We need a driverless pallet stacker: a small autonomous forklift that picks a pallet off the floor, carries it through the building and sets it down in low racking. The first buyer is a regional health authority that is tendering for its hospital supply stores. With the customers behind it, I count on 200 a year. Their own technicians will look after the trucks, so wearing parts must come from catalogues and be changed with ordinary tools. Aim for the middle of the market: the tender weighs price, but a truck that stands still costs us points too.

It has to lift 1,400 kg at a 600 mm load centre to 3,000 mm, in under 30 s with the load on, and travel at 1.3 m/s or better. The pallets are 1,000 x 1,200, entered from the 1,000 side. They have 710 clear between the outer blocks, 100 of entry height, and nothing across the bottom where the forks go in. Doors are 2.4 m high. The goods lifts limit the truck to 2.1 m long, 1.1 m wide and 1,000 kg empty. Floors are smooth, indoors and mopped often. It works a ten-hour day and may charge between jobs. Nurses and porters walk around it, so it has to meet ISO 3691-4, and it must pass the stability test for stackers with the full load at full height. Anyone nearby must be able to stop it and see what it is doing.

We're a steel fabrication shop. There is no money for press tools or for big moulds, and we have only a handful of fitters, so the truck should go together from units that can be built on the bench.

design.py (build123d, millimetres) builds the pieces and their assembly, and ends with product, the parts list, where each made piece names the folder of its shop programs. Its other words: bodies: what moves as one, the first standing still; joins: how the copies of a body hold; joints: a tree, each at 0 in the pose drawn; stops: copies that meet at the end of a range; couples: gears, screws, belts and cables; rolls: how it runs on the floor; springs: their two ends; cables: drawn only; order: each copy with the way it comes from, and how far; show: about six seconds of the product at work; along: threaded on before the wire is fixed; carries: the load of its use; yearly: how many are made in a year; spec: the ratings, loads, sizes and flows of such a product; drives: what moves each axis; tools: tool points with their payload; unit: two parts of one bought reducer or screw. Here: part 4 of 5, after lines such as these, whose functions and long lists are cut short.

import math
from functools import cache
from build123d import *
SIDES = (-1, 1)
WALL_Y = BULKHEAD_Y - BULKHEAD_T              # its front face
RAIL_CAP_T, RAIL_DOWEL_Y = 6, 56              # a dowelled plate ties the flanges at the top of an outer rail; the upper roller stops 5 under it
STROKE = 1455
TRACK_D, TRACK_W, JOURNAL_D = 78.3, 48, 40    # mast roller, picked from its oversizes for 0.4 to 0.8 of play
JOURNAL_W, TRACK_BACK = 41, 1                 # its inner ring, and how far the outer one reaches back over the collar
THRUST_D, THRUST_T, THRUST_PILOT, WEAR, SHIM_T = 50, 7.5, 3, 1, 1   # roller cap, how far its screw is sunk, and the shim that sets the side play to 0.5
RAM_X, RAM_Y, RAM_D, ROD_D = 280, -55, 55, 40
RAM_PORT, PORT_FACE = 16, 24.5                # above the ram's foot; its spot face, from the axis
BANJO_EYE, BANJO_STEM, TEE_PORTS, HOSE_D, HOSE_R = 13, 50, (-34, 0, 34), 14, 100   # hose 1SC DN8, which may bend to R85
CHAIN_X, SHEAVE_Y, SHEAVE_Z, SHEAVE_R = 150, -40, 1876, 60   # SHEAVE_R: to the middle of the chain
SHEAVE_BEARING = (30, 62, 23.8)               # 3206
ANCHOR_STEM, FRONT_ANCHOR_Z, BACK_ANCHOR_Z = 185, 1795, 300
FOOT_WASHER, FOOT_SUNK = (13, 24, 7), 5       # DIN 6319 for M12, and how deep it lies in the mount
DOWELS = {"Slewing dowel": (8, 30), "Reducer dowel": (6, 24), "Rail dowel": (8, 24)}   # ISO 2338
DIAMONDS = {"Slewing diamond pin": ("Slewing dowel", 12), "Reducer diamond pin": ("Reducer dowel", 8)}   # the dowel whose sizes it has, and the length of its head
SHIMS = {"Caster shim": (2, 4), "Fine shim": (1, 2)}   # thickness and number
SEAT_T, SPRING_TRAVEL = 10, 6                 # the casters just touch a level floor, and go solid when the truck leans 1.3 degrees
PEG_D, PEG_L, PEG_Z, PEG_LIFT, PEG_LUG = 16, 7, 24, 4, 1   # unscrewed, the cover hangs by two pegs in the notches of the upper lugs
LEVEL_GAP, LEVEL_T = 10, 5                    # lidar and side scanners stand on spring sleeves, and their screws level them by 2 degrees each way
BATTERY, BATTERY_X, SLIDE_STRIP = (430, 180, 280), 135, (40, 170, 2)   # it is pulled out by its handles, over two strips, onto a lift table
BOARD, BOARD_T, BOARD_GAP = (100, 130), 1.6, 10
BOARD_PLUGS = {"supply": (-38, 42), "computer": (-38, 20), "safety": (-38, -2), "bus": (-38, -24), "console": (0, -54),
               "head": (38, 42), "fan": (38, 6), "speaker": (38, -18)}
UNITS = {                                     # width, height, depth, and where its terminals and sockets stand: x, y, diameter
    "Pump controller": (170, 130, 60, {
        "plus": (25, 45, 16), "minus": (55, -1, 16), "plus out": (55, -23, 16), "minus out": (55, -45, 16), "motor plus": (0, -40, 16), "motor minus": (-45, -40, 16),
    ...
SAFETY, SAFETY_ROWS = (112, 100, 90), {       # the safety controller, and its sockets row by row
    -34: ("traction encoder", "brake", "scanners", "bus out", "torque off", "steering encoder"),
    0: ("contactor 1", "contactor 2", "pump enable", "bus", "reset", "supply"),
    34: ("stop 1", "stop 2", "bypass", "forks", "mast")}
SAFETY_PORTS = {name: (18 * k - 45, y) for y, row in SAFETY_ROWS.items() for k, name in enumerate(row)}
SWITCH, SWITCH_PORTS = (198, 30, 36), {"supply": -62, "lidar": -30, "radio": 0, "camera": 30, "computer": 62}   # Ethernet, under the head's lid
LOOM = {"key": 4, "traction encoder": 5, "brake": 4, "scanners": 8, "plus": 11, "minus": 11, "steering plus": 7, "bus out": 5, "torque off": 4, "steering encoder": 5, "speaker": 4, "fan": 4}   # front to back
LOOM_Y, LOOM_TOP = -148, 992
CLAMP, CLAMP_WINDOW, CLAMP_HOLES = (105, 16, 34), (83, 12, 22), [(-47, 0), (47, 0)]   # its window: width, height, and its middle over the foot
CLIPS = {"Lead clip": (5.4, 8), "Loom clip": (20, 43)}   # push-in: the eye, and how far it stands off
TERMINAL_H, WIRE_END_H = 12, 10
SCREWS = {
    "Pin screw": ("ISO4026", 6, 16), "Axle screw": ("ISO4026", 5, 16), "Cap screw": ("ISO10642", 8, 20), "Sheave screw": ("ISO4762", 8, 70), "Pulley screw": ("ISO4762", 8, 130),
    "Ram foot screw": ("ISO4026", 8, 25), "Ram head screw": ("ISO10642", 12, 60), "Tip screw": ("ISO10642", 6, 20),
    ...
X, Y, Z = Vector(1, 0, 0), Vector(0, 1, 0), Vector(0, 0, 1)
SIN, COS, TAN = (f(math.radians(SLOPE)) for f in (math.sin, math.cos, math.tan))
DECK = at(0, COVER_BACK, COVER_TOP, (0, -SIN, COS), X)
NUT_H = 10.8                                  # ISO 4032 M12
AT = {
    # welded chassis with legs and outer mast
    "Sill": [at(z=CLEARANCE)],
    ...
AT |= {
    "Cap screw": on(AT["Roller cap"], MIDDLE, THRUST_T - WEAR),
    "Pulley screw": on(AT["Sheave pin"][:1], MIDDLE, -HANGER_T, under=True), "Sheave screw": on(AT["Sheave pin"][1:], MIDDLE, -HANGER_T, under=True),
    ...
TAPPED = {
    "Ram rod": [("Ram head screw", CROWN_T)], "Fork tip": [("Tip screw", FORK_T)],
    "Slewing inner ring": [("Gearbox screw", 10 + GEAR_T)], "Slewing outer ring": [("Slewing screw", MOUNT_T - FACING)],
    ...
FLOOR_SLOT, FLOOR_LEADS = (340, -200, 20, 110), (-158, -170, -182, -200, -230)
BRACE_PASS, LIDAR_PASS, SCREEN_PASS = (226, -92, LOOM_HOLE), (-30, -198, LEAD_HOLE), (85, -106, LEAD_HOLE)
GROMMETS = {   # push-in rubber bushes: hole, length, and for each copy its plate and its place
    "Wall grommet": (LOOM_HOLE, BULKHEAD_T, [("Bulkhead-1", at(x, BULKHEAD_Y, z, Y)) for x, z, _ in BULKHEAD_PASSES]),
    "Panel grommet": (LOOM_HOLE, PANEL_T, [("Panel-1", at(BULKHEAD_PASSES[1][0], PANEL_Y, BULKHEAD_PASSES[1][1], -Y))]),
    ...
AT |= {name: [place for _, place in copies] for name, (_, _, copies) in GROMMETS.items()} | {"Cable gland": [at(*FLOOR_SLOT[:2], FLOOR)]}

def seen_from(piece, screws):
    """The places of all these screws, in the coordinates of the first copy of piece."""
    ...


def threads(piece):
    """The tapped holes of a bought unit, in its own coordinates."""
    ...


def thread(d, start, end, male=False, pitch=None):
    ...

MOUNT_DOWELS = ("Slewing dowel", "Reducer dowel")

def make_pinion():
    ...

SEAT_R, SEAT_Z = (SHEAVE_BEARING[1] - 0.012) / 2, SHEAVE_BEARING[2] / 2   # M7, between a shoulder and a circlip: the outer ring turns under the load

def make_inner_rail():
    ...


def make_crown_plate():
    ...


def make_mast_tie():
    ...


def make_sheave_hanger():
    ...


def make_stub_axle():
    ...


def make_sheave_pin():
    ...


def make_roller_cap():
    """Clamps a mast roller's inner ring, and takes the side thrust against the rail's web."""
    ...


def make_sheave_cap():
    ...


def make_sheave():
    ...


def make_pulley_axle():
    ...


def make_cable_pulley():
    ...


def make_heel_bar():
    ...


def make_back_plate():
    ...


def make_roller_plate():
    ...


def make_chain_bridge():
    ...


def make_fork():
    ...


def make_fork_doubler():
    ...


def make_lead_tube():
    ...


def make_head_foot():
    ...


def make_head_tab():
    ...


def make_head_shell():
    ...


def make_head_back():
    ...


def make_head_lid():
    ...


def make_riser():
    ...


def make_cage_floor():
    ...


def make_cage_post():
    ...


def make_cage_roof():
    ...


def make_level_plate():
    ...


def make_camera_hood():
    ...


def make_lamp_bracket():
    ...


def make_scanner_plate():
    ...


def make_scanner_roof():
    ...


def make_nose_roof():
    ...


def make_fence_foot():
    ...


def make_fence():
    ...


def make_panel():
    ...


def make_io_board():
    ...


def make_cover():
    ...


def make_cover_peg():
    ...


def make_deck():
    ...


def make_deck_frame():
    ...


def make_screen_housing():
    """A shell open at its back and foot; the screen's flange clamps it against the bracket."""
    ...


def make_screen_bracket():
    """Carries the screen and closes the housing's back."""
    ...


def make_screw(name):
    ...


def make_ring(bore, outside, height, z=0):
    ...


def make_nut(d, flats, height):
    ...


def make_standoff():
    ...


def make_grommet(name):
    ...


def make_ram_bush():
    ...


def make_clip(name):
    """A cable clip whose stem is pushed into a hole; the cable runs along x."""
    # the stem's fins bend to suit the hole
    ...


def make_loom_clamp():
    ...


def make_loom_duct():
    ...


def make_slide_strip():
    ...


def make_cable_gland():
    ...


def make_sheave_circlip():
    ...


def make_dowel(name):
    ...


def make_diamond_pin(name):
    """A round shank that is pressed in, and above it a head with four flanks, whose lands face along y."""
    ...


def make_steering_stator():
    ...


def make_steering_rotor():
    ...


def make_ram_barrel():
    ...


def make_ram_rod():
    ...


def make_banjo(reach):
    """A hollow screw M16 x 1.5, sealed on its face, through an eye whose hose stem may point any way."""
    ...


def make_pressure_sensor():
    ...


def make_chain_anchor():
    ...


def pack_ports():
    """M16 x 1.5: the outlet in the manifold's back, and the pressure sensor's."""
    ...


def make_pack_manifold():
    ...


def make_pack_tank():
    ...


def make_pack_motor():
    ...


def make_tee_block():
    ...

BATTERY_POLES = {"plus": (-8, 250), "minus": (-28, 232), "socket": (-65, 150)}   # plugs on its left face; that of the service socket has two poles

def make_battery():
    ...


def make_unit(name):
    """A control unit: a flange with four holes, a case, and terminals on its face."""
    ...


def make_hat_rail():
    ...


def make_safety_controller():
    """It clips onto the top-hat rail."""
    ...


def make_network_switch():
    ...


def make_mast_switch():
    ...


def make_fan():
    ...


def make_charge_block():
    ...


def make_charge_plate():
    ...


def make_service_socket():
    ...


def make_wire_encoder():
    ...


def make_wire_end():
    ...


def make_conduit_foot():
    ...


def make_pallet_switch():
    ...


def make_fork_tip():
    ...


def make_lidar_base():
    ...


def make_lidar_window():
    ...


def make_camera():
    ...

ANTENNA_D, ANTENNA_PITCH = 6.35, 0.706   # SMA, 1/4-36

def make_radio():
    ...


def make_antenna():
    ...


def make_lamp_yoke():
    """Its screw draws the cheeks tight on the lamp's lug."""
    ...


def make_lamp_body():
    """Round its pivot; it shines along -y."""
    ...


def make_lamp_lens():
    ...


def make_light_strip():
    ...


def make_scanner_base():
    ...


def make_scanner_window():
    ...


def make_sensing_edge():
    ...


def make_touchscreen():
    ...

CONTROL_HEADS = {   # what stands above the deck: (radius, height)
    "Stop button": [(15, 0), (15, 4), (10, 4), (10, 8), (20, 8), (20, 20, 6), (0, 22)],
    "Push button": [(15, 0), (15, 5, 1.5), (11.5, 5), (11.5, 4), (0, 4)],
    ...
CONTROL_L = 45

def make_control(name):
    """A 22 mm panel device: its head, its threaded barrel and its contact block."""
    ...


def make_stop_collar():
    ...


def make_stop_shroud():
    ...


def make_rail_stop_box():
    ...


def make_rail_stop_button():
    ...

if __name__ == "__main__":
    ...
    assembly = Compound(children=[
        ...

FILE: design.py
        *[p * make_screw("Reducer screw") for p in AT["Reducer screw"]],  # Reducer screw
        *[p * make_dowel("Reducer dowel") for p in AT["Reducer dowel"]],  # Reducer dowel
        AT["Reducer diamond pin"][0] * make_diamond_pin("Reducer diamond pin"),  # Reducer diamond pin-1
        AT["Steering stator"][0] * make_steering_stator(),  # Steering stator-1
        AT["Steering rotor"][0] * make_steering_rotor(),  # Steering rotor-1
        *[p * make_screw("Servo screw") for p in AT["Servo screw"]],  # Servo screw
        AT["Pinion"][0] * make_pinion(),  # Pinion-1
        AT["Pinion washer"][0] * make_ring(6.6, 28, 3),  # Pinion washer-1
        AT["Pinion screw"][0] * make_screw("Pinion screw"),  # Pinion screw-1
        *[p * make_inner_rail() for p in AT["Inner rail"]],  # Inner rail
        AT["Crown plate"][0] * make_crown_plate(),  # Crown plate-1
        AT["Mast tie"][0] * make_mast_tie(),  # Mast tie-1
        *[p * make_sheave_hanger() for p in AT["Sheave hanger"]],  # Sheave hanger
        *[p * make_sheave_pin() for p in AT["Sheave pin"]],  # Sheave pin
        *[p * make_stub_axle() for p in AT["Stub axle"]],  # Stub axle
        *[p * make_ring(JOURNAL_D, 54, JOURNAL_W) for p in AT["Mast roller inner"]],  # Mast roller inner
        *[p * make_ring(54.1, TRACK_D, TRACK_W, -TRACK_BACK) for p in AT["Mast roller outer"]],  # Mast roller outer
        *[p * make_ring(JOURNAL_D, THRUST_D, SHIM_T) for p in AT["Roller shim"]],  # Roller shim
        *[p * make_roller_cap() for p in AT["Roller cap"]],  # Roller cap
        *[p * make_sheave_cap() for p in AT["Sheave cap"]],  # Sheave cap
        *[p * make_sheave() for p in AT["Sheave"]],  # Sheave
        *[p * make_ring(SHEAVE_BEARING[0], 42, 2 * SEAT_Z, -SEAT_Z) for p in AT["Sheave bearing inner"]],  # Sheave bearing inner
        *[p * make_ring(42.1, SHEAVE_BEARING[1], 2 * SEAT_Z, -SEAT_Z) for p in AT["Sheave bearing outer"]],  # Sheave bearing outer
        *[p * make_sheave_circlip() for p in AT["Sheave circlip"]],  # Sheave circlip
        AT["Pulley axle"][0] * make_pulley_axle(),  # Pulley axle-1
        AT["Cable pulley"][0] * make_cable_pulley(),  # Cable pulley-1
        *[p * make_ram_barrel() for p in AT["Ram barrel"]],  # Ram barrel
        *[p * make_ram_rod() for p in AT["Ram rod"]],  # Ram rod
        *[p * make_screw("Ram foot screw") for p in AT["Ram foot screw"]],  # Ram foot screw
        *[p * make_screw("Ram head screw") for p in AT["Ram head screw"]],  # Ram head screw
        *[p * make_ram_bush() for p in AT["Ram bush"]],  # Ram bush
        *[p * make_banjo(BANJO_EYE) for p in AT["Burst valve"]],  # Burst valve
        *[p * make_chain_anchor() for p in AT["Chain anchor"]],  # Chain anchor
        *[p * make_nut(12, 18, NUT_H) for p in AT["Anchor nut"]],  # Anchor nut
        AT["Heel bar"][0] * make_heel_bar(),  # Heel bar-1
        AT["Back plate"][0] * make_back_plate(),  # Back plate-1
        *[p * make_roller_plate() for p in AT["Roller plate"]],  # Roller plate
        AT["Chain bridge"][0] * make_chain_bridge(),  # Chain bridge-1
        *[p * make_fork() for p in AT["Fork"]],  # Fork
        *[p * make_fork_doubler() for p in AT["Fork doubler"]],  # Fork doubler
        *[p * make_lead_tube() for p in AT["Lead tube"]],  # Lead tube
        *[p * make_fork_tip() for p in AT["Fork tip"]],  # Fork tip
        *[p * make_pallet_switch() for p in AT["Pallet switch"]],  # Pallet switch
        AT["Pack manifold"][0] * make_pack_manifold(),  # Pack manifold-1
        AT["Pack tank"][0] * make_pack_tank(),  # Pack tank-1
        AT["Pack motor"][0] * make_pack_motor(),  # Pack motor-1
        *[p * make_screw("Pack screw") for p in AT["Pack screw"]],  # Pack screw
        AT["Pack elbow"][0] * make_banjo(RAM_Y - WALL_Y),  # Pack elbow-1
        AT["Pressure sensor"][0] * make_pressure_sensor(),  # Pressure sensor-1
        AT["Mast switch"][0] * make_mast_switch(),  # Mast switch-1
        AT["Tee block"][0] * make_tee_block(),  # Tee block-1
        AT["Wire encoder"][0] * make_wire_encoder(),  # Wire encoder-1
        AT["Battery"][0] * make_battery(),  # Battery-1
        *[p * make_slide_strip() for p in AT["Slide strip"]],  # Slide strip
        AT["Panel"][0] * make_panel(),  # Panel-1
        AT["Pump controller"][0] * make_unit("Pump controller"),  # Pump controller-1
        *[p * make_unit("Contactor") for p in AT["Contactor"]],  # Contactor
        AT["Fuse holder"][0] * make_unit("Fuse holder"),  # Fuse holder-1
        AT["Steering fuse"][0] * make_unit("Steering fuse"),  # Steering fuse-1
        AT["Converter"][0] * make_unit("Converter"),  # Converter-1
        AT["Computer"][0] * make_unit("Computer"),  # Computer-1
        AT["Hat rail"][0] * make_hat_rail(),  # Hat rail-1
        AT["Safety controller"][0] * make_safety_controller(),  # Safety controller-1
        AT["Network switch"][0] * make_network_switch(),  # Network switch-1
        AT["IO board"][0] * make_io_board(),  # IO board-1
        AT["Traction controller"][0] * make_unit("Traction controller"),  # Traction controller-1
        AT["Steering drive"][0] * make_unit("Steering drive"),  # Steering drive-1
        AT["Speaker"][0] * make_unit("Speaker"),  # Speaker-1
        *[p * make_unit("Splitter") for p in AT["Splitter"]],  # Splitter
        AT["Fan"][0] * make_fan(),  # Fan-1
        AT["Loom duct"][0] * make_loom_duct(),  # Loom duct-1
        *[p * make_loom_clamp() for p in AT["Loom clamp"]],  # Loom clamp
        *[p * make_clip("Lead clip") for p in AT["Lead clip"]],  # Lead clip
        *[p * make_clip("Loom clip") for p in AT["Loom clip"]],  # Loom clip
        AT["Charge block"][0] * make_charge_block(),  # Charge block-1
        *[p * make_charge_plate() for p in AT["Charge plate"]],  # Charge plate
        AT["Service socket"][0] * make_service_socket(),  # Service socket-1
        *[p * make_conduit_foot() for p in AT["Conduit foot"]],  # Conduit foot
        AT["Head foot"][0] * make_head_foot(),  # Head foot-1
        AT["Head tab"][0] * make_head_tab(),  # Head tab-1
        AT["Head shell"][0] * make_head_shell(),  # Head shell-1
        AT["Head back"][0] * make_head_back(),  # Head back-1
        AT["Head lid"][0] * make_head_lid(),  # Head lid-1
        AT["Riser"][0] * make_riser(),  # Riser-1
        AT["Cage floor"][0] * make_cage_floor(),  # Cage floor-1
        *[p * make_cage_post() for p in AT["Cage post"]],  # Cage post
        AT["Cage roof"][0] * make_cage_roof(),  # Cage roof-1
        *[p * make_ring(4.3, 12, LEVEL_GAP + 0.6, -0.3) for p in AT["Level spacer"]],  # Level spacer
        AT["Level plate"][0] * make_level_plate(),  # Level plate-1
        AT["Lidar base"][0] * make_lidar_base(),  # Lidar base-1
        AT["Lidar window"][0] * make_lidar_window(),  # Lidar window-1
        AT["Camera hood"][0] * make_camera_hood(),  # Camera hood-1
        AT["Camera"][0] * make_camera(),  # Camera-1
        AT["Radio"][0] * make_radio(),  # Radio-1
        *[p * make_antenna() for p in AT["Antenna"]],  # Antenna
        *[p * make_lamp_bracket() for p in AT["Lamp bracket"]],  # Lamp bracket
        *[p * make_lamp_yoke() for p in AT["Lamp yoke"]],  # Lamp yoke
        *[p * make_lamp_body() for p in AT["Lamp body"]],  # Lamp body
        *[p * make_lamp_lens() for p in AT["Lamp lens"]],  # Lamp lens
        *[p * make_light_strip() for p in AT["Light strip"]],  # Light strip
        *[p * make_rail_stop_box() for p in AT["Rail stop box"]],  # Rail stop box
        *[p * make_rail_stop_button() for p in AT["Rail stop button"]],  # Rail stop button
        *[p * make_scanner_plate() for p in AT["Scanner plate"]],  # Scanner plate
        *[p * make_scanner_base() for p in AT["Scanner base"]],  # Scanner base
        *[p * make_scanner_window() for p in AT["Scanner window"]],  # Scanner window
        *[p * make_scanner_roof() for p in AT["Scanner roof"]],  # Scanner roof
        AT["Nose roof"][0] * make_nose_roof(),  # Nose roof-1
        AT["Fence foot"][0] * make_fence_foot(),  # Fence foot-1
        AT["Fence"][0] * make_fence(),  # Fence-1
        AT["Sensing edge"][0] * make_sensing_edge(),  # Sensing edge-1
        AT["Deck frame"][0] * make_deck_frame(),  # Deck frame-1
        AT["Deck"][0] * make_deck(),  # Deck-1
        AT["Screen bracket"][0] * make_screen_bracket(),  # Screen bracket-1
        AT["Screen housing"][0] * make_screen_housing(),  # Screen housing-1
        AT["Touchscreen"][0] * make_touchscreen(),  # Touchscreen-1
        *[p * make_stop_shroud() for p in AT["Stop shroud"]],  # Stop shroud
        *[p * make_stop_collar() for p in AT["Stop collar"]],  # Stop collar
        *[p * make_control("Stop button") for p in AT["Stop button"]],  # Stop button
        *[p * make_control("Push button") for p in AT["Push button"]],  # Push button
        AT["Key switch"][0] * make_control("Key switch"),  # Key switch-1
        AT["Selector"][0] * make_control("Selector"),  # Selector-1
        AT["Bypass switch"][0] * make_control("Bypass switch"),  # Bypass switch-1
        AT["Buzzer"][0] * make_control("Buzzer"),  # Buzzer-1
        *[p * make_ring(22, 28, 6) for p in AT["Ring nut"]],  # Ring nut
        AT["Cover"][0] * make_cover(),  # Cover-1
        *[p * make_cover_peg() for p in AT["Cover peg"]],  # Cover peg
        *[p * make_screw("Cap screw") for p in AT["Cap screw"]],  # Cap screw
        AT["Pulley screw"][0] * make_screw("Pulley screw"),  # Pulley screw-1
        AT["Sheave screw"][0] * make_screw("Sheave screw"),  # Sheave screw-1
        AT["Wire end"][0] * make_wire_end(),  # Wire end-1
        *[p * make_screw("Hatch screw") for p in AT["Hatch screw"]],  # Hatch screw
        *[p * make_screw("Tip screw") for p in AT["Tip screw"]],  # Tip screw
        *[p * make_screw("Pallet switch screw") for p in AT["Pallet switch screw"]],  # Pallet switch screw
        *[p * make_screw("Wire encoder screw") for p in AT["Wire encoder screw"]],  # Wire encoder screw
        *[p * make_screw("Pump motor screw") for p in AT["Pump motor screw"]],  # Pump motor screw
        *[p * make_screw("Tee screw") for p in AT["Tee screw"]],  # Tee screw
        *[p * make_screw("Battery screw") for p in AT["Battery screw"]],  # Battery screw
        *[p * make_screw("Panel screw") for p in AT["Panel screw"]],  # Panel screw
        *[p * make_screw("Panel unit screw") for p in AT["Panel unit screw"]],  # Panel unit screw
        *[p * make_screw("Wall unit screw") for p in AT["Wall unit screw"]],  # Wall unit screw
        *[p * make_screw("Head splitter screw") for p in AT["Head splitter screw"]],  # Head splitter screw
        *[p * make_screw("Fork splitter screw") for p in AT["Fork splitter screw"]],  # Fork splitter screw
        *[p * make_screw("Hat rail screw") for p in AT["Hat rail screw"]],  # Hat rail screw
        *[p * make_standoff() for p in AT["Standoff"]],  # Standoff
        *[p * make_screw("Board screw") for p in AT["Board screw"]],  # Board screw
        *[p * make_screw("Fan screw") for p in AT["Fan screw"]],  # Fan screw
        *[p * make_screw("Charge screw") for p in AT["Charge screw"]],  # Charge screw
        *[p * make_screw("Socket screw") for p in AT["Socket screw"]],  # Socket screw
        *[p * make_screw("Conduit screw") for p in AT["Conduit screw"]],  # Conduit screw
        *[p * make_screw("Head screw") for p in AT["Head screw"]],  # Head screw
        *[p * make_screw("Lid screw") for p in AT["Lid screw"]],  # Lid screw
        *[p * make_screw("Hood screw") for p in AT["Hood screw"]],  # Hood screw
        *[p * make_screw("Camera screw") for p in AT["Camera screw"]],  # Camera screw
        *[p * make_screw("Radio screw") for p in AT["Radio screw"]],  # Radio screw
        *[p * make_screw("Lidar screw") for p in AT["Lidar screw"]],  # Lidar screw
        *[p * make_screw("Level screw") for p in AT["Level screw"]],  # Level screw
        *[p * make_screw("Cage screw") for p in AT["Cage screw"]],  # Cage screw
        *[p * make_screw("Lamp screw") for p in AT["Lamp screw"]],  # Lamp screw
        *[p * make_screw("Bracket screw") for p in AT["Bracket screw"]],  # Bracket screw
        *[p * make_screw("Strip screw") for p in AT["Strip screw"]],  # Strip screw
        *[p * make_screw("Rail stop screw") for p in AT["Rail stop screw"]],  # Rail stop screw
        *[p * make_screw("Scanner screw") for p in AT["Scanner screw"]],  # Scanner screw
        *[p * make_screw("Roof screw") for p in AT["Roof screw"]],  # Roof screw
        *[p * make_screw("Nose roof screw") for p in AT["Nose roof screw"]],  # Nose roof screw
        *[p * make_screw("Fence screw") for p in AT["Fence screw"]],  # Fence screw
        *[p * make_screw("Screen screw") for p in AT["Screen screw"]],  # Screen screw
        *[p * make_screw("Housing screw") for p in AT["Housing screw"]],  # Housing screw
        *[p * make_screw("Deck screw") for p in AT["Deck screw"]],  # Deck screw
        *[p * make_screw("Frame screw") for p in AT["Frame screw"]],  # Frame screw
        *[p * make_screw("Cover screw") for p in AT["Cover screw"]],  # Cover screw
        *[p * make_screw("Side screw") for p in AT["Side screw"]],  # Side screw
        *[p * make_screw("Clamp screw") for p in AT["Clamp screw"]],  # Clamp screw
        *[p * make_screw("Duct screw") for p in AT["Duct screw"]],  # Duct screw
        *[p * make_screw("Switch screw") for p in AT["Switch screw"]],  # Switch screw
        *[p * make_screw("Mast switch screw") for p in AT["Mast switch screw"]],  # Mast switch screw
        *[p * make_screw("Tilt screw") for p in AT["Tilt screw"]],  # Tilt screw
        *[p * make_screw("Tab screw") for p in AT["Tab screw"]],  # Tab screw
        *[p * make_screw("Guard screw") for p in AT["Guard screw"]],  # Guard screw
        *[p * make_screw("Rail cap screw") for p in AT["Rail cap screw"]],  # Rail cap screw
        *[p * make_grommet("Wall grommet") for p in AT["Wall grommet"]],  # Wall grommet
        AT["Panel grommet"][0] * make_grommet("Panel grommet"),  # Panel grommet-1
        *[p * make_grommet("Loom grommet") for p in AT["Loom grommet"]],  # Loom grommet
        AT["Screen grommet"][0] * make_grommet("Screen grommet"),  # Screen grommet-1
        *[p * make_grommet("Lead grommet") for p in AT["Lead grommet"]],  # Lead grommet
        *[p * make_grommet("Shell grommet") for p in AT["Shell grommet"]],  # Shell grommet
        *[p * make_grommet("Sheet grommet") for p in AT["Sheet grommet"]],  # Sheet grommet
        *[p * make_grommet("Ear grommet") for p in AT["Ear grommet"]],  # Ear grommet
        *[p * make_grommet("Back grommet") for p in AT["Back grommet"]],  # Back grommet
        AT["Cable gland"][0] * make_cable_gland(),  # Cable gland-1
    ])


# ---------------------------------------------------------------- what each piece is
S355, S450, S235, SHAFT = "structural steel S355", "structural steel S450J2", "mild steel S235", "alloy steel 42CrMo4"
BLACK, GREY, LIVERY, STEEL, ZINC, ALU, PLASTIC = "#1c1d1f paint", "#3c3e40 paint", "#ea6a22 paint", "steel", "zinc steel", "aluminium", "black plastic"
MADE = [
    (S355, BLACK, ["Sill", "Leg tube", "Leg cheek", "Leg nose", "Rail cap", "Cross plate", "Drive plate", "Drive mount", "Ear", "Brace", "Crown plate", "Mast tie",
                   "Sheave hanger", "Sheave pin", "Stub axle", "Heel bar", "Back plate", "Roller plate", "Chain bridge", "Fork doubler", "Steering stop", "Guide tube"]),
    (S450, BLACK, ["Outer rail", "Inner rail"]),
    (S355, GREY, ["Fork"]),
    (S235, BLACK, ["Left side plate", "Right side plate", "Bulkhead", "Shelf", "Shelf gusset", "Skirt", "Skirt corner", "Cover lug", "Hatch", "Scanner seat", "Scanner plate", "Head foot",
                   "Head tab", "Head shell", "Head back", "Head lid", "Riser", "Cage floor", "Cage post", "Cage roof", "Level plate", "Camera hood", "Lamp bracket", "Fence foot", "Fence", "Deck frame", "Screen bracket"]),
    (S235, GREY, ["Lead tube", "Bumper ledge", "Bumper rim", "Left guard", "Right guard", "Guard top", "Scanner roof", "Nose roof"]),
    (S355, ZINC, ["Rocker plate", "Caster seat", "Guide post", "Spring rod"]),
    ("galvanised steel DX51D", ZINC, list(SHIMS)),
    ("steel C45", STEEL, ["Roller axle", "Rocker pin"]),
    ("steel C45", "blackened steel", ["Roller spacer", "Pulley axle", "Sheave cap"]),
    (SHAFT, "blackened steel", ["Ring gear", "Pinion", "Sheave"]),
    ("phosphor bronze", "bronze", ["Guide bush", "Roller cap"]),
    ("spring steel", "blackened steel", ["Caster spring"]),
    ("acetal (POM)", PLASTIC, ["Cable pulley"]),
    ("aluminium 5052-H32", ALU, ["Panel"]),
    ("FR4", "green plastic", ["IO board"]),
    ("ABS", LIVERY, ["Cover"]), ("ABS", BLACK, ["Deck"]), ("ABS", PLASTIC, ["Screen housing", "Cover peg"]),
]
BOUGHT = {   # name in the catalogue: for each of its parts, grams and finish
    "polyurethane load roller 80 x 70, seats 47": {"Load roller": (900, "#2e2a28 plastic")},
    "swivel caster 100 x 42, polyurethane, 400 kg": {"Caster plate": (650, ZINC), "Caster fork": (800, ZINC), "Caster wheel": (750, "#b4442a plastic")},
    "drive wheel 230 x 75, polyurethane on ductile iron": {"Wheel hub": (6000, GREY), "Wheel tyre": (1200, "#b4442a plastic")},
    "helical-bevel wheel gearbox 24:1, 300 N m, tapered roller bearings": {"Gearbox case": (11000, GREY), "Gearbox input": (45, STEEL), "Gearbox layshaft": (1100, STEEL), "Gearbox output": (3000, STEEL)},
    "four-point slewing ring 140 x 240, sealed, with two dowel holes": {"Slewing inner ring": (2100, STEEL), "Slewing outer ring": (2400, STEEL)},
    "diamond dowel pin, hardened and ground, shank 8 m6 x 18, head 7.95 x 12": {"Slewing diamond pin": (9, STEEL)},
    "diamond dowel pin, hardened and ground, shank 6 m6 x 16, head 5.95 x 8": {"Reducer diamond pin": (5, STEEL)},
    "servo motor 24 V 1.5 kW 3000 rpm 4.8 N m": {"Traction stator": (8000, ALU), "Traction rotor": (4000, STEEL)},
    "spring-applied brake 24 V 25 W 12 N m": {"Brake body": (2400, ZINC), "Brake disc": (150, "dark grey plastic")},
    "hollow-shaft safety encoder 58, two separate channels, 2048 lines": {"Traction encoder": (200, PLASTIC)},
    "planetary reducer 80 with a long nose and two dowel holes, 40:1, 110 N m": {"Reducer case": (1900, ALU), "Reducer input": (60, STEEL), "Reducer output": (900, STEEL)},
    "servo motor 24 V 400 W 3000 rpm 1.27 N m with two-channel multi-turn absolute encoder": {"Steering stator": (1100, PLASTIC), "Steering rotor": (400, STEEL)},
    "double-row mast roller bearing 40 x 78.3 x 48, inner ring 41, sealed": {"Mast roller inner": (300, STEEL), "Mast roller outer": (870, STEEL)},
    "shim ring DIN 988 40 x 50 x 1": {"Roller shim": (6, STEEL)},
    "double-row ball bearing 3206-2RS 30 x 62 x 23.8": {"Sheave bearing inner": (110, STEEL), "Sheave bearing outer": (190, STEEL)},
    "circlip DIN 472 62 x 2": {"Sheave circlip": (12, "blackened steel")},
    "single-acting hydraulic cylinder 40 x 1455, 200 bar": {"Ram barrel": (10500, BLACK), "Ram rod": (15700, "chrome")},
    "hose-burst valve M16 x 1.5 in a banjo": {"Burst valve": (170, ZINC)},
    "long banjo M16 x 1.5": {"Pack elbow": (220, ZINC)},
    "pressure sensor 250 bar, 24 V, M16 x 1.5": {"Pressure sensor": (90, STEEL)},
    "rubber bush 54 x 63 x 20 with a flange": {"Ram bush": (25, "black rubber")},
    "leaf chain anchor M12 for BL544": {"Chain anchor": (250, ZINC)},
    "hydraulic power pack: gear pump 3.2 ml, check valve, relief 150 bar, proportional lowering valve 24 V 20 W, tank 5 L": {"Pack manifold": (3500, ALU), "Pack tank": (5200, "white plastic")},
    "pump motor 24 V 3 kW": {"Pack motor": (9000, PLASTIC)},
    "hydraulic tee block M16 x 1.5": {"Tee block": (1200, ZINC)},
    "lithium iron phosphate battery 24 V 180 Ah with BMS, protection and thermistors": {"Battery": (58000, "#2f4f78 paint")},
    "pump motor controller 24 V 200 A, CAN, enable input, key input with precharge": {"Pump controller": (1700, ALU)},
    "traction servo controller 24 V 200 A, CAN, safe torque off, key input with precharge": {"Traction controller": (1700, ALU)},
    "steering servo drive 24 V 60 A, CAN, safe torque off, key input with precharge": {"Steering drive": (500, PLASTIC)},
    "main contactor 24 V 250 A with mirror contact": {"Contactor": (600, PLASTIC)},
    "fuse holder with 250 A fuse and fused taps of 15 A and 7.5 A": {"Fuse holder": (200, PLASTIC)},
    "fuse holder with 40 A fuse": {"Steering fuse": (60, PLASTIC)},
    "isolated DC converter 24 V to 24 V 240 W, 20 A for 5 s to clear fuses": {"Converter": (500, ALU)},
    "navigation computer and vehicle controller 24 V 35 W": {"Computer": (1500, "dark grey paint")},
    "safety controller 24 V 8 W, two channels, with speed monitor, brake output and CANopen Safety": {"Safety controller": (750, "yellow plastic")},
    "Ethernet switch with power over Ethernet, four M12 ports, 24 V 4 W": {"Network switch": (300, "blue plastic")},
    "M12 splitter box, 10 ports, each with cores of its own in the trunk": {"Splitter": (300, PLASTIC)},
    "voice speaker 24 V 10 W": {"Speaker": (250, PLASTIC)},
    "fan 80 x 25, 24 V 3 W": {"Fan": (90, PLASTIC)},
    "top-hat rail 35 x 7.5, 126 long": {"Hat rail": (42, ZINC)},
    "hexagon standoff M3 x 10, male and female": {"Standoff": (2, "brass")},
    "charging contact block 24 V 100 A": {"Charge block": (280, PLASTIC), "Charge plate": (200, "copper")},
    "hand charging socket 24 V 50 A": {"Service socket": (90, PLASTIC)},
    "draw-wire safety encoder 3 m, 24 V, CANopen Safety": {"Wire encoder": (600, ALU)},
    "wire end M5 for a draw-wire encoder": {"Wire end": (5, ZINC)},
    "inductive safety switch 24 V, range 8 mm": {"Mast switch": (70, PLASTIC)},
    "end bracket with plug, for a cable carrier 18 x 36": {"Conduit foot": (80, PLASTIC)},
    "pallet-present flap switch 24 V": {"Pallet switch": (350, GREY)},
    "fork tip bumper with contact switch and photo eye, 24 V": {"Fork tip": (550, "#2a2b2c plastic")},
    "navigation lidar 360 degrees, 24 V 10 W": {"Lidar base": (650, "#34383c paint"), "Lidar window": (150, "#6a2028 plastic")},
    "depth camera 24 V 5 W": {"Camera": (250, PLASTIC)},
    "wireless client 24 V 6 W": {"Radio": (300, BLACK)},
    "stub antenna 2.4 and 5 GHz, SMA": {"Antenna": (15, PLASTIC)},
    "red line lamp 24 V 6 W": {"Lamp body": (220, BLACK), "Lamp lens": (15, "#ff2a2a plastic")},
    "tilt yoke for a lamp with a lug of 16": {"Lamp yoke": (30, BLACK)},
    "LED signal strip 24 V 8 W": {"Light strip": (450, "#fff0cc plastic")},
    "safety laser scanner 270 degrees, 24 V 4 W": {"Scanner base": (220, PLASTIC), "Scanner window": (50, "#1a1214 plastic")},
    "rubber sensing edge 18 x 38, self-adhesive": {"Sensing edge": (700, "#38393a rubber")},
    "touchscreen 10.1 inch, 24 V 8 W, VESA 75": {"Touchscreen": (1000, "#4c5058 plastic")},
    "emergency stop switch 22 mm, two contacts": {"Stop button": (60, "red plastic")},
    "emergency stop switch in a housing 68 x 100 with two lugs, two contacts": {"Rail stop box": (160, "yellow plastic"), "Rail stop button": (40, "red plastic")},
    "emergency stop collar 52": {"Stop collar": (6, "yellow plastic")},
    "emergency stop shroud 76": {"Stop shroud": (14, PLASTIC)},
    "push button 22 mm, lit, 24 V": {"Push button": (35, "#8fc0e0 plastic")},
    "key switch 22 mm, three contacts, 10 A": {"Key switch": (60, "chrome")},
    "key switch 22 mm, spring return to off, three contacts, with a key of its own": {"Bypass switch": (60, "chrome")},
    "selector switch 22 mm": {"Selector": (40, "chrome")},
    "flashing buzzer 22 mm, 24 V": {"Buzzer": (30, "#232a70 plastic")},
    "split cable gland for a slot 20 x 110, five leads": {"Cable gland": (55, "black rubber")},
    "ring nut M22 x 1": {"Ring nut": (3, PLASTIC)},
    "spherical washer with its seat DIN 6319 M12": {"Mount washer": (17, "blackened steel")},
    "washer DIN 9021 M10": {"Stop washer": (12, ZINC)},
    "shaft end washer 6.6 x 28 x 3": {"Pinion washer": (14, ZINC)},
    "polyurethane spring sleeve 4.3 x 12 x 12": {"Level spacer": (2, "black rubber")},
    "split flat cable clamp 83 x 12": {"Loom clamp": (35, PLASTIC)},
    "slotted wiring duct 25 x 100, 190 long": {"Loom duct": (90, "grey plastic")},
    "fir-tree cable clip 5, for a hole of 6.5": {"Lead clip": (1, PLASTIC)},
    "fir-tree stand-off cable clip 20, for a hole of 6.5": {"Loom clip": (5, PLASTIC)},
    "self-adhesive slide strip, polyamide, 40 x 170 x 2": {"Slide strip": (15, "white plastic")},
}


def pieces():
    found = {name: {"folder": name.lower().replace(" ", "_"), "material": material, "finish": finish} for material, finish, names in MADE for name in names}
    found |= {name: {"bought": bought, "grams": grams, "finish": finish} for bought, parts in BOUGHT.items() for name, (grams, finish) in parts.items()}
    found |= {name: {"bought": f"{standard} M{d}x{length}", "finish": "blackened steel"} for name, (standard, d, length) in SCREWS.items()}
    found |= {"Roller bearing inner": {"bought": "BEARING 6204"}, "Roller bearing outer": {"bought": "BEARING 6204"}, "Anchor nut": {"bought": "ISO4032 M12", "finish": "blackened steel"}}
    found |= {name: {"bought": f"ISO2338 {d}x{length}"} for name, (d, length) in DOWELS.items()}
    more = {name: [thread(22, (0, 0, 0), (0, 0, -20), True, 1)] for name in CONTROL_HEADS} | {
        "Ring nut": [thread(22, (0, 0, 0), (0, 0, 6), False, 1)],
        "Chain anchor": [thread(12, (0, 0, 0), (0, 0, -ANCHOR_STEM), True)],
        "Standoff": [thread(3, (0, 0, 0), (0, 0, -5), True)],
        "Wire end": [thread(5, (0, 0, 0), (0, 0, -7), True)],
        **{name: [thread(16, (0, 0, 0), (0, 0, -9), True, 1.5)] for name in ("Burst valve", "Pack elbow", "Pressure sensor")},
        "Pack manifold": pack_ports(),
        "Ram barrel": [thread(16, (PORT_FACE, 0, RAM_PORT), (PORT_FACE - 11, 0, RAM_PORT), False, 1.5)],
        "Antenna": [thread(ANTENNA_D, (0, 0, 6), (0, 0, -8), True, ANTENNA_PITCH)],
        "Radio": [thread(ANTENNA_D, (p * Pos(0, 0, 6)).position, (p * Pos(0, 0, -10)).position, False, ANTENNA_PITCH) for p in seen_from("Radio", "Antenna")]}
    for name in [*TAPPED, *more]:
        found[name]["threads"] = (threads(name) if name in TAPPED else []) + more.get(name, [])
    found["Side screw"]["finish"] = LIVERY
    found["Sheave circlip"] |= {"flexible": True, "material": "spring steel"}
    found |= {name: {"bought": f"slit grommet for a {hole} hole, {length} long", "finish": "black rubber", "material": "rubber EPDM"} for name, (hole, length, _) in GROMMETS.items()}
    materials = {"rubber EPDM": ("Sensing edge", "Cable gland"), "rubber NBR": ("Ram bush",), "polyurethane rubber": ("Level spacer",),
                 "PA6": ("Loom clamp", "Slide strip", *CLIPS), "PVC": ("Loom duct",)}
    for material, names in materials.items():
        for name in names:
            found[name]["material"] = material
    return found


def each(*names):
    return [f"{name}-{k + 1}" for name in names for k in range(len(AT[name]))]


def some(name, *numbers):
    return [f"{name}-{k}" for k in numbers]


def share(k, count, *names):
    """The k-th of count equal shares of the copies of these pieces."""
    return [f"{name}-{n + 1}" for name in names for size in [len(AT[name]) // count] for n in range(k * size, (k + 1) * size)]


def place_of(copy):
    name, _, k = copy.rpartition("-")
    return AT[name][int(k) - 1]


def spot(copy, x=0, y=0, z=0):
    return (place_of(copy) * Pos(x, y, z)).position


# ---------------------------------------------------------------- bodies, joints and joins
HANDS = ("left", "right")
BODIES = {
    "chassis": ["Sill-1"],
    "inner mast": each("Inner rail", "Crown plate", "Mast tie", "Sheave hanger", "Sheave pin", "Sheave bearing inner", "Sheave cap", "Sheave screw", "Pulley axle", "Pulley screw", "Ram rod", "Ram head screw")
    + share(0, 2, "Stub axle", "Mast roller inner", "Roller shim", "Roller cap", "Cap screw"),
    "carriage": each("Heel bar", "Back plate", "Roller plate", "Chain bridge", "Fork", "Fork doubler", "Lead tube", "Fork tip", "Tip screw", "Pallet switch", "Pallet switch screw", "Fork splitter screw", "Wire end")
    + share(1, 2, "Stub axle", "Mast roller inner", "Roller shim", "Roller cap", "Cap screw", "Chain anchor", "Anchor nut", "Conduit foot", "Conduit screw") + ["Splitter-3"],
    "turret": each("Ring gear", "Slewing inner ring", "Gearbox case", "Gearbox screw"),
    "drive wheel": each("Gearbox output", "Wheel hub", "Wheel tyre", "Wheel screw"),
    "traction rotor": each("Traction rotor", "Gearbox input", "Brake disc"),
    "layshaft": each("Gearbox layshaft"),
    "pinion": each("Reducer output", "Pinion", "Pinion washer", "Pinion screw"),
    "steering rotor": each("Steering rotor", "Reducer input"),
    "cable pulley": ["Cable pulley-1"],
    **{f"mast roller {k + 1}": [copy] for k, copy in enumerate(each("Mast roller outer"))},
    **{f"load roller {k + 1}": share(k, 4, "Load roller", "Roller bearing outer") for k in range(4)},
    **{f"{hand} {body}": share(k, 2, *names) for k, hand in enumerate(HANDS) for body, names in {
        "sheave": ("Sheave", "Sheave bearing outer", "Sheave circlip"),
        "rocker": ("Rocker plate", "Roller axle", "Axle screw", "Roller spacer", "Roller bearing inner"),
        "caster mount": ("Caster plate", *SHIMS, "Caster seat", "Caster screw", "Guide post", "Spring rod", "Post screw", "Stop washer", "Stop screw"),
        "caster fork": ("Caster fork",), "caster wheel": ("Caster wheel",)}.items()},
}


def joint(name, kind, parent, body, copy, axis, **more):
    return {"name": name, "type": kind, "on": parent, "moves": body, "at": tuple(spot(copy)), "axis": tuple(axis), **more}


JOINTS = [
    joint("steering", "hinge", "chassis", "turret", "Ring gear-1", Z, range=[-90, 90]),   # the controller's limits; the hard stops stand 5 degrees further on
    joint("traction", "hinge", "turret", "drive wheel", "Wheel hub-1", X),
    joint("traction rotor", "hinge", "turret", "traction rotor", "Traction rotor-1", Z),
    joint("layshaft", "hinge", "turret", "layshaft", "Gearbox layshaft-1", Z),
    joint("pinion", "hinge", "chassis", "pinion", "Pinion-1", Z),
    joint("steering rotor", "hinge", "chassis", "steering rotor", "Steering rotor-1", Z),
    joint("mast", "slide", "chassis", "inner mast", "Ram rod-1", Z, range=[0, STROKE]),
    joint("forks", "slide", "inner mast", "carriage", "Stub axle-5", Z, range=[0, STROKE]),
    joint("cable pulley", "hinge", "inner mast", "cable pulley", "Cable pulley-1", X),
    *[joint(f"mast roller {k + 1}", "hinge", "inner mast" if k < 4 else "carriage", f"mast roller {k + 1}", copy, X) for k, copy in enumerate(each("Mast roller outer"))],
    *[j for k, hand in enumerate(HANDS, 1) for j in (
        joint(f"{hand} sheave", "hinge", "inner mast", f"{hand} sheave", f"Sheave-{k}", X),
        joint(f"{hand} rocker", "hinge", "chassis", f"{hand} rocker", f"Rocker pin-{k}", X, range=[-3, 3], holds_by="load"),   # follows an uneven floor
        joint(f"{hand} caster spring", "slide", "chassis", f"{hand} caster mount", f"Guide post-{k}", Z, range=[0, SPRING_TRAVEL]),
        joint(f"{hand} caster swivel", "hinge", f"{hand} caster mount", f"{hand} caster fork", f"Caster fork-{k}", Z),
        joint(f"{hand} caster wheel", "hinge", f"{hand} caster fork", f"{hand} caster wheel", f"Caster wheel-{k}", X))],
    *[joint(f"load roller {k + 1}", "hinge", f"{HANDS[k // 2]} rocker", f"load roller {k + 1}", f"Load roller-{k + 1}", X) for k in range(4)],
]


def joined(how, these, those):
    """Each copy of these with the copy of those that it belongs to."""
    these, those = (each(v) if isinstance(v, str) else v for v in (these, those))
    count = max(len(these), len(those))
    return [[these[k * len(these) // count], those[k * len(those) // count], how] for k in range(count)]


SIDE_PLATES, GUARDS = ["Left side plate-1", "Right side plate-1"], ["Left guard-1", "Right guard-1"]
WELDS = [   # MAG fillets, but full-penetration butts where legs meet the sill and forks the heel bar, and a bevel weld under each guide post; TIG on the head's sheet
    ("Leg tube", "Sill"), ("Leg cheek", "Sill"), ("Leg cheek", "Leg tube"), ("Leg nose", "Leg cheek"), ("Outer rail", "Sill"), (SIDE_PLATES, "Outer rail"), (SIDE_PLATES, "Sill"),
    ("Cross plate", "Sill"), ("Cross plate", SIDE_PLATES), ("Drive plate", "Cross plate"), ("Drive plate", SIDE_PLATES), ("Bulkhead", "Drive plate"), ("Bulkhead", SIDE_PLATES),
    ("Steering stop", "Drive plate"), ("Guide tube", "Drive plate"), ("Guide post", "Caster seat"),
    ("Shelf", "Bulkhead"), ("Shelf", SIDE_PLATES[1:]), ("Shelf gusset", "Shelf"), ("Shelf gusset", "Bulkhead"), ("Skirt", "Drive plate"), ("Skirt", SIDE_PLATES),
    ("Bumper ledge", "Skirt"), ("Bumper ledge", SIDE_PLATES), ("Skirt corner", "Bumper ledge"), ("Bumper rim", "Bumper ledge"), (GUARDS, "Outer rail"), (GUARDS, SIDE_PLATES),
    ("Scanner seat", GUARDS), ("Guard top", GUARDS), ("Cover lug", SIDE_PLATES), ("Ear", "Outer rail"), ("Brace", "Ear"),
    ("Crown plate", "Inner rail"), ("Mast tie", "Inner rail"), ("Sheave hanger", "Crown plate"), ("Sheave pin", "Sheave hanger"), (share(0, 2, "Stub axle"), "Inner rail"),
    ("Back plate", "Heel bar"), ("Roller plate", "Heel bar"), ("Roller plate", "Back plate"), ("Chain bridge", "Heel bar"), ("Chain bridge", "Roller plate"),
    (share(1, 2, "Stub axle"), "Roller plate"), ("Fork", "Heel bar"), ("Fork doubler", "Fork"), ("Fork doubler", "Heel bar"), ("Lead tube", "Fork"),
    ("Head tab", "Head foot"), ("Head shell", "Head foot"), ("Head back", "Head shell"), ("Riser", "Head lid"), ("Cage floor", "Riser"), ("Cage post", "Cage floor"), ("Fence", "Fence foot"),
]

PRESSES = [
    ("Roller bearing outer", "Load roller"), ("Guide bush", "Guide tube"), (each(*MOUNT_DOWELS, *DIAMONDS), "Drive mount"), ("Rail dowel", "Outer rail"), ("Sheave bearing outer", "Sheave"),
    ("Gearbox input", "Traction rotor"), ("Brake disc", "Traction rotor"), ("Reducer input", "Steering rotor"),   # keyed hubs that are pushed on by hand, H7/j6
    ("Cable gland", "Drive plate"), ("Ram bush", "Brace"), (each("Lead clip")[:6], "Cross plate"), (each("Lead clip")[6:], "Bumper rim"), ("Loom clip", "Bulkhead"),
    *[(name, [plate for plate, _ in copies]) for name, (_, _, copies) in GROMMETS.items()],
]
JOINS = [j for pair in WELDS for j in joined("weld", *pair)] + [j for pair in PRESSES for j in joined("press", *pair)] \
    + joined("snap", "Sheave circlip", "Sheave") + joined("snap", "Safety controller", "Hat rail") \
    + joined("glue", "Sensing edge", "Bumper rim") + joined("glue", "Slide strip", "Shelf") + joined("glue", "Cover peg", "Cover")


# ---------------------------------------------------------------- order of assembly
def put(copies, way, travel):
    copies = [copies] if isinstance(copies, str) else copies
    return [{"put": [c for copy in copies for c in (each(copy) if copy in AT else [copy])], "from": tuple(Vector(way)), "travel": travel}]


def led(copies, *moves):
    """Pieces that come in by several straight moves, given from their place outward."""
    return [{"put": put(copies, Z, 0)[0]["put"], "path": [tuple(move) for move in moves]}]


def screwed_inside(kind, *moves, copies=None):
    """Screws inside the compartment: along their axis, then out by these moves."""
    return led(copies or kind, Plane(AT[kind][0]).z_dir * (SCREWS[kind][2] + 2), *moves)


def first(*copies):
    return [{"put": list(copies)}]


def along_axis(copies, travel, way=1):
    """Each copy comes in along its own z; those that come the same way share a step."""
    steps = {}
    for copy in each(copies) if isinstance(copies, str) else copies:
        steps.setdefault(tuple(round(way * v, 5) for v in Plane(place_of(copy)).z_dir), []).append(copy)
    return [{"put": names, "from": direction, "travel": travel} for direction, names in steps.items()]


def screwed(*kinds):
    return [step for kind in kinds for copies in [each(kind) if isinstance(kind, str) else kind] for step in along_axis(copies, SCREWS[copies[0].rpartition("-")[0]][2] + 12)]


def outward(copies, travel):
    copies = each(copies) if isinstance(copies, str) else copies
    return [step for s, side in zip(SIDES, (copies[:len(copies) // 2], copies[len(copies) // 2:])) for step in put(side, s * X, travel)]


def group(name, steps, way, travel):
    return [{"group": name, "steps": steps}] + put("@" + name, way, travel)


def mast_rollers(half):
    steps = []
    for k in (2 * half, 2 * half + 1):
        steps += put(share(k, 4, "Mast roller inner", "Mast roller outer"), SIDES[k % 2] * X, 40)
    numbers = range(4 * half + 1, 4 * half + 5)
    return steps + along_axis(some("Roller shim", *numbers), 20) + along_axis(some("Roller cap", *numbers), 20) + screwed(some("Cap screw", *numbers))


def rocker(k):
    plates, axles = share(k, 2, "Rocker plate"), share(k, 2, "Roller axle")
    steps = first(plates[0]) + put(axles, X, 30) + screwed(share(k, 2, "Axle screw")[::2]) + put(share(k, 2, "Roller spacer")[::2], X, 100)
    for n in (2 * k, 2 * k + 1):
        rings = [[f"Roller bearing {ring}-{2 * n + side}" for ring in ("inner", "outer")] for side in (1, 2)]
        steps += group(f"roller {n + 1}", first(f"Load roller-{n + 1}") + put(rings[0], -X, 25) + put(rings[1], X, 25), X, 100)
    steps += put(share(k, 2, "Roller spacer")[1::2], X, 25) + put(plates[1], X, 25) + screwed(share(k, 2, "Axle screw")[1::2])
    return group(f"{HANDS[k]} rocker", steps, Z, 100) + put(f"Rocker pin-{k + 1}", SIDES[k] * X, 150)


def caster(k):
    steps = first(f"Caster seat-{k + 1}") + put(f"Guide post-{k + 1}", Z, 20) + put(share(k, 2, "Spring rod"), Z, 20) + screwed(share(k, 2, "Post screw")) + put(share(k, 2, "Caster spring"), Z, 200)
    steps += [step for shim in share(k, 2, *SHIMS)[::-1] for step in put(shim, -Z, 30)]
    steps += put(share(k, 2, "Caster plate", "Caster fork", "Caster wheel"), -Z, 30) + screwed(share(k, 2, "Caster screw"))
    return group(f"{HANDS[k]} caster", steps, -Z, 320)


def sheave(k):
    inboard = -SIDES[k] * X
    steps = first(f"Sheave-{k + 1}") + put(share(k, 2, "Sheave bearing inner", "Sheave bearing outer"), inboard, 40) + put(f"Sheave circlip-{k + 1}", inboard, 15)
    return group(f"{HANDS[k]} sheave", steps, inboard, 45)


def lamp(k):
    return put(share(k, 3, "Lamp body", "Lamp lens"), Z, 40) + screwed([f"Tilt screw-{k + 1}"])


def side_lamp(k):
    steps = first(f"Lamp bracket-{k + 1}") + put(f"Lamp yoke-{k + 1}", Z, 20) + screwed([f"Lamp screw-{k + 1}"]) + lamp(k)
    return group(f"{HANDS[k]} lamp", steps, SIDES[k] * X, 60)


def side_scanner(k):
    steps = first(f"Scanner plate-{k + 1}") + put(share(k, 3, "Scanner base", "Scanner window"), Z, 20) + screwed(share(k, 3, "Scanner screw"))
    return group(f"{HANDS[k]} scanner", steps, Z, 80)


def anchors(half, travel):
    nuts = share(half, 2, "Anchor nut")
    steps = [step for n, anchor in enumerate(share(half, 2, "Chain anchor")) for step in group(anchor.lower().replace("-", " "), first(anchor) + put(nuts[3 * n], -Z, 190), Z, travel)]
    return steps + put(nuts[1::3], -Z, 140) + put(nuts[2::3], -Z, 130)


def round_motor(kind):
    return [step for s in SIDES for step in screwed_inside(kind, Z * 100, s * X * 60, FRONT, copies=[c for c in each(kind) if s * spot(c).X > 0])]


FRONT = -Y * 400   # out of the open compartment
RAIL_TIES = [step for k, s in enumerate(SIDES, 1) for step in led(f"Rail cap-{k}", Z * (RAIL_CAP_T + 2), s * X * 100)] + screwed("Rail cap screw")
WELD_CHASSIS = (
    first("Sill-1") + put("Leg tube", Y, 60) + put("Leg cheek", Z, 70) + put("Leg nose", Z, 50) + put("Outer rail", Z, 60) + outward(SIDE_PLATES, 40) + put("Cross plate", -Y, 200)
    + put("Drive plate", -Y, 200) + put("Steering stop", -Z, 30) + put("Guide tube", Z, 200) + put("Bulkhead", -Y, 120) + put("Shelf", -Y, 120) + put("Shelf gusset", -Y, 220)
    + put("Bumper ledge", -Z, 60) + put("Skirt corner", -Y, 200) + put("Skirt", -Y, 240)
    + put("Bumper rim", -Z, 40) + outward(GUARDS, 40) + put("Scanner seat", -Z, 60) + put("Guard top", Z, 30) + outward("Cover lug", 30) + put("Ear", -Y, 40) + put("Brace", Z, 260))
RUNNING_GEAR = (
    put("Wall grommet", Y, 250) + put(["Loom grommet-1", "Ram bush"], Z, 40) + along_axis(each("Ear grommet", "Lead grommet"), 80)
    + led(each("Lead clip")[:6], -Y * 50, -Z * 150) + [step for clip in each("Lead clip")[6:] for step in led(clip, Plane(place_of(clip)).z_dir * 10, -Z * 80)]
    + led("Loom clip", Y * 20, -X * 120, Y * 250) + put("Rail dowel", Z, 30)
    + led("Cable gland", Z * 100, FRONT) + rocker(0) + rocker(1) + screwed("Pin screw")
    + put(each("Guide bush")[::2], -Z, 60) + led(each("Guide bush")[1::2], Z * 90, FRONT) + caster(0) + caster(1)
    + led("Stop washer", Z * 90, FRONT) + screwed_inside("Stop screw", Z * 90, FRONT))
DRIVE_UNIT = (
    first("Ring gear-1") + put(["Slewing inner ring", "Slewing outer ring"], Z, 40)
    + put(["Gearbox case", "Gearbox input", "Gearbox layshaft", "Gearbox output"], -Z, 50) + screwed("Gearbox screw") + put(["Wheel hub", "Wheel tyre"], -X, 160) + screwed("Wheel screw"))
MOTOR = (
    first("Traction stator-1", "Traction rotor-1") + put(["Brake body", "Brake disc"], Z, 80) + screwed("Brake screw") + put("Traction encoder", Z, 40) + screwed("Encoder screw"))
MOUNT = (
    led("Mount washer", Z * 100, FRONT) + led("Drive mount", Z * (FOOT_SUNK + 2), -Y * 14, Z * 60, FRONT) + screwed_inside("Mount screw", Z * 60, FRONT)
    + put("Slewing dowel", -Z, 360) + put("Slewing diamond pin", -Z, 360) + led("Reducer dowel", Z * 100, FRONT) + led("Reducer diamond pin", Z * 100, FRONT))
TRACTION = MOUNT + group("traction motor", MOTOR, -Z, 600) + round_motor("Motor screw") + group("drive unit", DRIVE_UNIT, -Z, 340) + round_motor("Slewing screw")
STEERING = (
    led(["Reducer case", "Reducer input", "Reducer output"], Z * 150, FRONT) + screwed_inside("Reducer screw", Z * 100, FRONT) + put("Pinion", -Z, 40) + put("Pinion washer", -Z, 20) + screwed("Pinion screw")
    + led(["Steering stator", "Steering rotor"], Z * 40, FRONT) + screwed_inside("Servo screw", Z * 130, FRONT))
CARRIAGE = (
    first("Heel bar-1") + put("Back plate", Z, 30) + put("Roller plate", -Y, 60) + put("Chain bridge", -Y, 140) + along_axis(share(1, 2, "Stub axle"), 25)
    + [step for k in range(2) for step in group(f"{HANDS[k]} fork", first(f"Fork-{k + 1}") + put(f"Lead tube-{k + 1}", -Z, 70) + put(share(k, 2, "Fork doubler"), -Z, 60), Y, 40)]
    + mast_rollers(1) + put("Fork tip", Y, 60) + screwed("Tip screw") + put("Pallet switch", Y, 30) + screwed("Pallet switch screw") + put("Wire end", -Z, 20) + anchors(1, 200)
    + put(["Splitter-3", "Conduit foot-2"], Z, 40) + screwed("Fork splitter screw", share(1, 2, "Conduit screw")))
INNER_MAST = (
    first("Crown plate-1") + put("Sheave hanger", -Z, 30) + along_axis("Sheave pin", 40) + put("Inner rail", -Z, 30) + put("Mast tie", -Y, 30) + along_axis(share(0, 2, "Stub axle"), 25)
    + mast_rollers(0) + sheave(1) + put("Sheave cap-1", -X, 20) + screwed("Sheave screw") + sheave(0) + put("Pulley axle", X, 20) + led("Cable pulley", X * 55, -Y * 200)
    + led("Sheave cap-2", X * 20, -Y * 200) + screwed("Pulley screw") + group("carriage", CARRIAGE, -Z, 480))
HYDRAULICS = (
    [{"group": "power pack", "steps": first("Pack manifold-1", "Pack tank-1") + put("Pack motor", Z, 20) + screwed("Pump motor screw") + along_axis("Pressure sensor", 20)}]
    + led("@power pack", -Y * 8, Z * 40, FRONT) + screwed("Pack screw") + along_axis("Pack elbow", 80) + put("Tee block", Z, 80) + screwed("Tee screw")
    + put(["Ram barrel", "Ram rod"], Z, 1650) + screwed("Ram foot screw") + along_axis("Burst valve", 25) + put("Mast switch", -Z, 40) + screwed("Mast switch screw"))
PANEL = (
    first("Panel-1") + put(["Pump controller", "Contactor", "Fuse holder", "Steering fuse", "Converter", "Computer", "Hat rail"], -Y, 40) + screwed("Panel unit screw", "Hat rail screw")
    + put("Safety controller", -Y, 20) + put(["Standoff", "Panel grommet"], -Y, 20) + put("IO board", -Y, 20) + screwed("Board screw"))
ELECTRICS = (
    along_axis("Loom clamp", 40) + screwed("Clamp screw") + put("Slide strip", Z, 20)
    + put(["Traction controller", "Steering drive", "Splitter-1", "Speaker", "Fan", "Loom duct"], -Y, 400) + put(["Wall unit screw", "Fan screw", "Duct screw"], -Y, 400)
    + put("Service socket", X, 40) + screwed("Socket screw") + put(["Charge block", "Charge plate"], X, 30) + screwed("Charge screw")
    + put("Hatch", Y, 200) + put("Sheet grommet-2", Y, 20) + screwed("Hatch screw") + put("Wire encoder", Z, 40) + screwed("Wire encoder screw"))
LIDAR_CAGE = (
    first("Head lid-1") + put("Riser", Z, 20) + put("Cage floor", Z, 20) + put("Cage post", Z, 20)
    + led("Sheet grommet-1", Z * 10, Y * 100) + put("Network switch", -Z, 120) + screwed("Switch screw") + put(each("Level spacer")[:4], Z, 20)
    + group("lidar", first("Level plate-1") + put(["Lidar base", "Lidar window"], Z, 20) + screwed("Lidar screw"), Z, 140) + screwed(each("Level screw")[:4])
    + put("Cage roof", Z, 20) + screwed("Cage screw"))
HEAD = (
    first("Head foot-1") + put("Head tab", -Z, 20) + put("Head shell", Z, 20) + put("Head back", Z, 220) + along_axis(["Loom grommet-2", "Shell grommet-1", *each("Back grommet")], 15)
    + led("Shell grommet-2", -X * 10, Z * 200) + put("Splitter-2", Z, 230) + screwed("Head splitter screw") + group("front lamp", first("Lamp yoke-3") + lamp(2), -Y, 90)
    + screwed(["Lamp screw-3"]) + put("Radio", X, 20) + screwed("Radio screw") + along_axis("Antenna", 20) + group("lidar cage", LIDAR_CAGE, Z, 120) + screwed("Lid screw")
    + group("camera", first("Camera hood-1") + along_axis("Camera", 40, -1) + screwed("Camera screw"), -Y, 90) + screwed("Hood screw"))
SENSORS = (
    put(each("Level spacer")[4:], Z, 80) + side_scanner(0) + side_scanner(1) + screwed(each("Level screw")[4:], "Guard screw") + put("Scanner roof", Z, 60) + screwed("Roof screw")
    + put("Sensing edge", -Y, 280) + group("nose scanner", first("Fence foot-1") + put("Fence", Z, 20) + put(share(2, 3, "Scanner base", "Scanner window"), Z, 50) + screwed(some("Scanner screw", 5, 6)), Z, 40)
    + screwed("Fence screw") + put("Nose roof", Z, 60) + screwed("Nose roof screw") + outward("Light strip", 30) + screwed("Strip screw") + along_axis(each("Rail stop box", "Rail stop button"), 30) + screwed("Rail stop screw") + side_lamp(0) + side_lamp(1) + screwed("Bracket screw"))
DECK_UP = (0, -SIN, COS)
DISPLAY = first("Screen bracket-1") + along_axis("Screen housing", 150) + along_axis("Touchscreen", 150) + screwed("Screen screw")
CONSOLE = (
    first("Deck-1") + put("Stop shroud", DECK_UP, 20) + put("Stop collar", DECK_UP, 20) + put(list(CONTROL_HEADS), DECK_UP, 60) + along_axis("Ring nut", 50)
    + put("Deck frame", -Vector(DECK_UP), 70) + screwed("Deck screw") + group("display", DISPLAY, DECK_UP, 30) + screwed("Housing screw") + along_axis("Screen grommet", 80))
COVER = [{"group": "cover", "steps": first("Cover-1") + along_axis("Cover peg", 20, -1)}] + led("@cover", Z * PEG_LIFT, Vector(0, -COS, -SIN) * 260) + screwed("Cover screw", "Side screw")
ORDER = (
    WELD_CHASSIS + RUNNING_GEAR + ELECTRICS + TRACTION + STEERING + HYDRAULICS
    + anchors(0, 200) + put("Conduit foot-1", Z, 30) + screwed(share(0, 2, "Conduit screw")) + group("inner mast", INNER_MAST, Z, 1960) + screwed("Ram head screw") + RAIL_TIES
    + group("panel", PANEL, -Y, 300) + screwed("Panel screw") + put("Battery", -Y, 300) + screwed("Battery screw") + group("head", HEAD, -Y, 120) + screwed("Head screw", "Tab screw")
    + SENSORS + group("console", CONSOLE, Z, 150) + screwed("Frame screw") + COVER)


# ---------------------------------------------------------------- cables, hoses and chains
def run(d, finish, *points, body="chassis", radius=None):
    """A cable through these corners, bent to that radius or to a little over three diameters. A name among the points changes the body that carries it."""
    carriers, corners = [], []
    for p in points:
        if isinstance(p, str):
            body = p
        else:
            carriers.append(body)
            corners.append(Vector(p))
    ways = [(b - a).normalized() for a, b in zip(corners, corners[1:])]
    through = [(carriers[0], corners[0], ways[0])]
    for carrier, p, a, b in zip(carriers[1:], corners[1:], ways, ways[1:]):
        lead = (radius or 3.15 * d) * math.tan(math.radians(a.get_angle(b)) / 2)
        through += [(carrier, p - a * lead, a), (carrier, p + b * lead, b)] if lead > 0.5 else [(carrier, p, a)]
    return strand(d, finish, through + [(carriers[-1], corners[-1], ways[-1])])


def strand(d, finish, through):
    return {"d": d, "finish": finish, "through": [[body, [round(v, 2) for v in p], [round(v, 4) for v in way]] for body, p, way in through]}


def over_sheave(d, finish, x, front, back):
    """From the brace up over a wheel of the inner mast and down to the carriage."""
    wheel = [("inner mast", (x, SHEAVE_Y - SHEAVE_R * math.cos(a), SHEAVE_Z + SHEAVE_R * math.sin(a)), (0, math.sin(a), math.cos(a))) for a in (k * math.pi / 4 for k in range(5))]
    return strand(d, finish, [("chassis", (x, SHEAVE_Y - SHEAVE_R, front), Z), *wheel, ("carriage", (x, SHEAVE_Y + SHEAVE_R, back), -Z)])


def terminal(name, port, copy=1):
    return spot(f"{name}-{copy}", *UNITS[name][3][port][:2], UNITS[name][2] + TERMINAL_H)


def safety(port):
    return spot("Safety controller-1", *SAFETY_PORTS[port], SAFETY[2] + TERMINAL_H)


def network(port):
    return spot("Network switch-1", SWITCH_PORTS[port], 0, SWITCH[2] + TERMINAL_H)


def plug(name):
    return spot("IO board-1", *BOARD_PLUGS[name], BOARD_T)


def pole(name):
    return spot("Battery-1", -BATTERY[0] / 2 - TERMINAL_H, *BATTERY_POLES[name])


def to(p, x=None, y=None, z=None):
    return Vector(*(old if new is None else new for old, new in zip(p, (x, y, z))))


def jumper(d, finish, a, b, y, *between):
    """From one terminal on the bulkhead out to the depth y, across, and in to another."""
    return run(d, finish, a, to(a, y=y), *[(x, y, z) for x, z in between], to(b, y=y), b)


def from_head(d, k, z, *points):
    port = terminal("Splitter", k, 2)
    return run(d, LEAD, port, to(port, z=z), *points)


def through_floor(k, *points):
    """Out of the wheel bay by the k-th hole of the gland."""
    return [*points, (FLOOR_SLOT[0], FLOOR_LEADS[k], 270)]


def up_to_splitter(k, *points):
    port = terminal("Splitter", 5 + k)
    return run(5, LEAD, *through_floor(k, *points), to(port, y=FLOOR_LEADS[k]), port)


def from_control(copy, end, y, aside=0):
    below = spot(copy, aside, 0, -CONTROL_L - 18)
    return run(4, LEAD, spot(copy, aside, 0, -CONTROL_L), below, to(below, y=y, z=end.Z), to(end, y=y), end)


def to_screen(d, finish, aside, *points):
    """From the panel by these points, and up through the deck's grommet."""
    x = SCREEN_PASS[0] + aside
    return run(d, finish, *points, *[(DECK * Pos(x, SCREEN_PASS[1], z)).position for z in (-35, 31)], spot("Touchscreen-1", x, -28, -44))


def lane(name):
    """Where this lead lies in the flat loom."""
    ahead = list(LOOM.values())[:list(LOOM).index(name)]
    return LOOM_Y - CLAMP_WINDOW[0] / 2 + 1 + sum(d + 0.8 for d in ahead) + LOOM[name] / 2


def under_shelf(name, x):
    """From beside the battery round the shelf's corner and along to x."""
    return [(LOOM_X, lane(name), LOOM_Z), (x, lane(name), LOOM_Z)]


def from_duct(name, x):
    return [(LOOM_X, lane(name), LOOM_TOP), *under_shelf(name, x)]


def from_safety(name, x):
    port = safety(name)
    return [port, to(port, y=-228), to(port, y=-228, z=LOOM_TOP), to(port, y=lane(name), z=LOOM_TOP), *from_duct(name, x)]
